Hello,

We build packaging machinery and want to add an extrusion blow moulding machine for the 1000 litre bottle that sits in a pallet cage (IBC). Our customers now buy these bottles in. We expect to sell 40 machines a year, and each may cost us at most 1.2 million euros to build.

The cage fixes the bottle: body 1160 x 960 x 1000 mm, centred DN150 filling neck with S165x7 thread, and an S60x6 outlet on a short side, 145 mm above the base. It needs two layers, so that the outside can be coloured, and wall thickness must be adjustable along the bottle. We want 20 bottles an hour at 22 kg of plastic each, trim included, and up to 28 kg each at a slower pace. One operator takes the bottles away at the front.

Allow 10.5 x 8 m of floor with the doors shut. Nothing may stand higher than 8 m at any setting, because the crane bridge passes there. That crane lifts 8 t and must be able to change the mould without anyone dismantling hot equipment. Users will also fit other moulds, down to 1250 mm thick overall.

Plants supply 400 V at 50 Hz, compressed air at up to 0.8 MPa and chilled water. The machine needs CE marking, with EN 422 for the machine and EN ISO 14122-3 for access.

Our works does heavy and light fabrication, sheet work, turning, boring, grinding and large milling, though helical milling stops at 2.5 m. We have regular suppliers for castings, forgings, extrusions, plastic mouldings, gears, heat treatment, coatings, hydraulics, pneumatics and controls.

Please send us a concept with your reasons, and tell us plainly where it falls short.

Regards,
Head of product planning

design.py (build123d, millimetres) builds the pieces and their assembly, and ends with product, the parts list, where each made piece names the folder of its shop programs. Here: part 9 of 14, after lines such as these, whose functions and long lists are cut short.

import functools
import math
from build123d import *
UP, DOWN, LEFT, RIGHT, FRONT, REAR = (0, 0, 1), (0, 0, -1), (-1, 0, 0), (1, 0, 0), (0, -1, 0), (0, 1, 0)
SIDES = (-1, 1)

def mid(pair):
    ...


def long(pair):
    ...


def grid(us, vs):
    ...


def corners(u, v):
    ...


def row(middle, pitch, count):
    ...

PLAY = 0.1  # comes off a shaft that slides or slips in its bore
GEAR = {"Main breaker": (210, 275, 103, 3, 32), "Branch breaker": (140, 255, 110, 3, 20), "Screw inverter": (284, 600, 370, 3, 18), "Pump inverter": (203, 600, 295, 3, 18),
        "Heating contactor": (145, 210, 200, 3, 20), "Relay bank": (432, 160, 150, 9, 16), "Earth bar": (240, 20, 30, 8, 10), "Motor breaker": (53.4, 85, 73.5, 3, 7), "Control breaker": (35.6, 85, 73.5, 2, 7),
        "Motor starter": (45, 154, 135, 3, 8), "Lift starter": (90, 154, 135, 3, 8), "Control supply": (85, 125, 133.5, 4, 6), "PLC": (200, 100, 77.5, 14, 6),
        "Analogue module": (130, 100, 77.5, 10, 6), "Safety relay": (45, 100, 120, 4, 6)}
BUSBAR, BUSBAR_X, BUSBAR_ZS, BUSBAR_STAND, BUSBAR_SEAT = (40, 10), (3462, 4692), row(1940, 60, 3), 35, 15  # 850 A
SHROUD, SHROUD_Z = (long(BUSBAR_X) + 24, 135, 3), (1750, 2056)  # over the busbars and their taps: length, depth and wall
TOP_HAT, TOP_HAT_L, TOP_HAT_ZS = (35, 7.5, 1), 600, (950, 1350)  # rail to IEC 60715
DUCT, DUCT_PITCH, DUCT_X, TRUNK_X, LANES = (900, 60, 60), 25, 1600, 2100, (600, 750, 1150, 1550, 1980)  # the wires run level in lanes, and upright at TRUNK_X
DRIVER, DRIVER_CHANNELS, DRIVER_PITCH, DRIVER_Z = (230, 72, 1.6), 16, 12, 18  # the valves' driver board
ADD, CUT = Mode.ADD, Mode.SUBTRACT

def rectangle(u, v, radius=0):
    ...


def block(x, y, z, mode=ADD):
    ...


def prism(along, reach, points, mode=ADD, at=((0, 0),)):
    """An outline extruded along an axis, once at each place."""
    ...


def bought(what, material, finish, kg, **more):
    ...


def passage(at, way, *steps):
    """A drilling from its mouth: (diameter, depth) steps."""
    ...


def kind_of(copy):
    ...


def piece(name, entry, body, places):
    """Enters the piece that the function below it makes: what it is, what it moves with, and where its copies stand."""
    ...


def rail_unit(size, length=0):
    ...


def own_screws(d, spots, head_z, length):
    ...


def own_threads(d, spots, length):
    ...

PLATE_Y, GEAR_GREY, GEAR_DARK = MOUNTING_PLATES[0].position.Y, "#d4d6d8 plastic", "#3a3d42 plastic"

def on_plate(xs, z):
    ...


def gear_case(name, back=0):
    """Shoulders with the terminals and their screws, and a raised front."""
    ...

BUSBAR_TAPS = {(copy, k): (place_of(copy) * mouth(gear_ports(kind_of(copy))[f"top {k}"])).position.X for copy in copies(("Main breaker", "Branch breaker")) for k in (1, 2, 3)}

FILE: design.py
SHROUD_FEET = corners(SHROUD[0] / 2 + 10, 110)


@piece("Busbar shroud", bought("touch guard of the busbar system, IP2X, with break-outs for the taps", "PC", "clear", 2.8, threads=own_threads(5, SHROUD_FEET, 8)), "frame", on_plate([mid(BUSBAR_X)], mid(SHROUD_Z)))
def make_busbar_shroud():
    (length, deep, t), high = SHROUD, long(SHROUD_Z)
    with BuildPart() as shroud:
        block(length, high, (0, deep))
        block(length + 40, high, (0, t))
        block(length - 2 * t, high - 2 * t, (0, deep - t), CUT)
        for (copy, _), x in BUSBAR_TAPS.items():
            *_, case, _, bore = GEAR[kind_of(copy)]
            prism("y", (-high / 2, t - high / 2), rectangle(bore, (0, 0.4 * case + bore / 2)), CUT, [(x - mid(BUSBAR_X), 0)])
        own_screws(5, SHROUD_FEET, t, 8)
    return shroud.part


TOP_HAT_FEET, DUCT_FEET = grid(row(0, TOP_HAT_L / 2 - 15, 3), [0]), grid(row(0, DUCT[0] / 2 - 40, 3), [18])


@piece("Top-hat rail", bought(f"top-hat rail 35 x 7.5, {TOP_HAT_L} long", "galvanised steel", "zinc steel", 0.2, threads=own_threads(5, TOP_HAT_FEET, 8)), "frame", [at for z in TOP_HAT_ZS for at in on_plate([DUCT_X], z)])
def make_top_hat_rail():
    w, high, t = TOP_HAT
    with BuildPart() as rail:
        block(TOP_HAT_L, w - 8, (0, high))
        block(TOP_HAT_L, w, (high - t, high))
        block(TOP_HAT_L, w - 8 - 2 * t, (t, high), CUT)
        own_screws(5, TOP_HAT_FEET, t, 8)
    return rail.part


@piece("Wiring duct", bought("slotted wiring duct 60 x 60 with lid, 900 long", "PVC", "#8d9296 plastic", 0.6, threads=own_threads(5, DUCT_FEET, 8)), "frame",
       [*(at for z in LANES[1:4] for at in on_plate([DUCT_X], z)), on_plate([TRUNK_X], LANES[2])[0] * Rot(0, 0, 90)])
def make_wiring_duct():
    length, w, high = DUCT
    with BuildPart() as duct:
        block(length, w, (0, high))
        block(length, w - 4, (2, high - 2), CUT)
        prism("y", w, rectangle(14, (6, high - 4)), CUT, grid(row(0, DUCT_PITCH, length // DUCT_PITCH - 1), [0]))
        own_screws(5, DUCT_FEET, 2, 8)
    return duct.part


# What each rail carries, from the left
RAIL_ROWS = (["Motor breaker", *["Motor starter"] * 3, "Lift starter", "Board carrier"], ["Control breaker", "Control supply", "PLC", "Analogue module", "Safety relay"])
CARRIER_RIM, RAIL_FOOT = 3, 2

def on_rails(name):
    places = []
    for names, z in zip(RAIL_ROWS, TOP_HAT_ZS):
        widths = [2 + (GEAR[one][0] if one in GEAR else DRIVER[0] + 2 * CARRIER_RIM) for one in names]
        places += on_plate([DUCT_X + sum(widths[:k]) + (widths[k] - sum(widths)) / 2 for k, one in enumerate(names) if one == name], z)
    return places


def rail_clip(width):
    """A seat for the top-hat rail, with a catch behind each of its flanges."""
    w, high, t = TOP_HAT
    block(width, w + 2 * PLAY, (0, high), CUT)
    for side in SIDES:
        prism("x", width, [(side * (w / 2 + PLAY), RAIL_FOOT), (side * (w / 2 + PLAY), high - t), (side * (w / 2 - 0.6), high - t)])


def rail_unit(name, what, finish, kg):
    return piece(name, bought(f"{what}, to snap on a 35 rail", "PA6-GF30 V0", finish, kg), "frame", on_rails(name))


def rail_device(name, lever=False):
    w, h, deep = GEAR[name][:3]
    with BuildPart() as device:
        gear_case(name, RAIL_FOOT)
        rail_clip(w)
        if lever:
            block(w - 10, (0, 8), (deep, deep + 9))
        else:
            block(w - 12, h / 4, (deep - 1, deep), CUT)
    return device.part


@rail_unit("Motor breaker", "miniature breaker, three poles, 63 A, 400 V", GEAR_GREY, 0.36)
def make_motor_breaker():
    return rail_device("Motor breaker", lever=True)


@rail_unit("Control breaker", "miniature breaker, two poles, 10 A, 230 V", GEAR_GREY, 0.24)
def make_control_breaker():
    return rail_device("Control breaker", lever=True)


@rail_unit("Motor starter", "motor starter: breaker, contactor and overload relay 3 to 18 A, 400 V, coil 24 V", GEAR_DARK, 0.9)
def make_motor_starter():
    return rail_device("Motor starter", lever=True)


@rail_unit("Lift starter", "reversing motor starter with brake contact, 18 A, 400 V, coils 24 V", GEAR_DARK, 1.3)
def make_lift_starter():
    return rail_device("Lift starter", lever=True)


@rail_unit("Control supply", "power supply 230 V to 24 V, 20 A", "#aeb3b8 plastic", 1.04)
def make_control_supply():
    return rail_device("Control supply")


@rail_unit("PLC", "PLC with bus ports, 32 inputs and 32 outputs, 24 V", "#55606b plastic", 0.8)
def make_plc():
    return rail_device("PLC")


@rail_unit("Analogue module", "PLC module with 8 analogue inputs and 8 outputs, 24 V", "#55606b plastic", 0.5)
def make_analogue_module():
    return rail_device("Analogue module")


@rail_unit("Safety relay", "safety relay for three two-channel inputs, with two output groups, 24 V", "#f2b705 plastic", 0.35)
def make_safety_relay():
    return rail_device("Safety relay")


@rail_unit("Board carrier", "carrier for a circuit board 72 wide", "#2f8a4a plastic", 0.12)
def make_board_carrier():
    length, w, t = DRIVER
    top = DRIVER_Z + t
    with BuildPart() as carrier:
        block(length + 2 * CARRIER_RIM, w + 2 * CARRIER_RIM, (RAIL_FOOT, top + 3))
        block(length - 3, w - 3, (DRIVER_Z - 6, top), CUT)
        block(length + 2 * PLAY, w + 2 * PLAY, (DRIVER_Z, top + 3), CUT)
        for side in SIDES:
            prism("x", length - 20, [(side * (w / 2 + PLAY), top + 3), (side * (w / 2 + PLAY), top), (side * (w / 2 - 0.6), top)])
        rail_clip(length + 2 * CARRIER_RIM)
    return carrier.part


DRIVER_XS, DRIVER_SUPPLY_X, DRIVER_TERMINAL_Y = row(12, DRIVER_PITCH, DRIVER_CHANNELS), -103, 28
DRIVER_PORTS = {"supply": passage((DRIVER_SUPPLY_X, -DRIVER_TERMINAL_Y, 7), REAR), **{f"input {k}": passage((x, DRIVER_TERMINAL_Y, 7), FRONT) for k, x in enumerate(DRIVER_XS)},
                **{f"valve {k}": passage((x, -DRIVER_TERMINAL_Y, 7), REAR) for k, x in enumerate(DRIVER_XS)}}
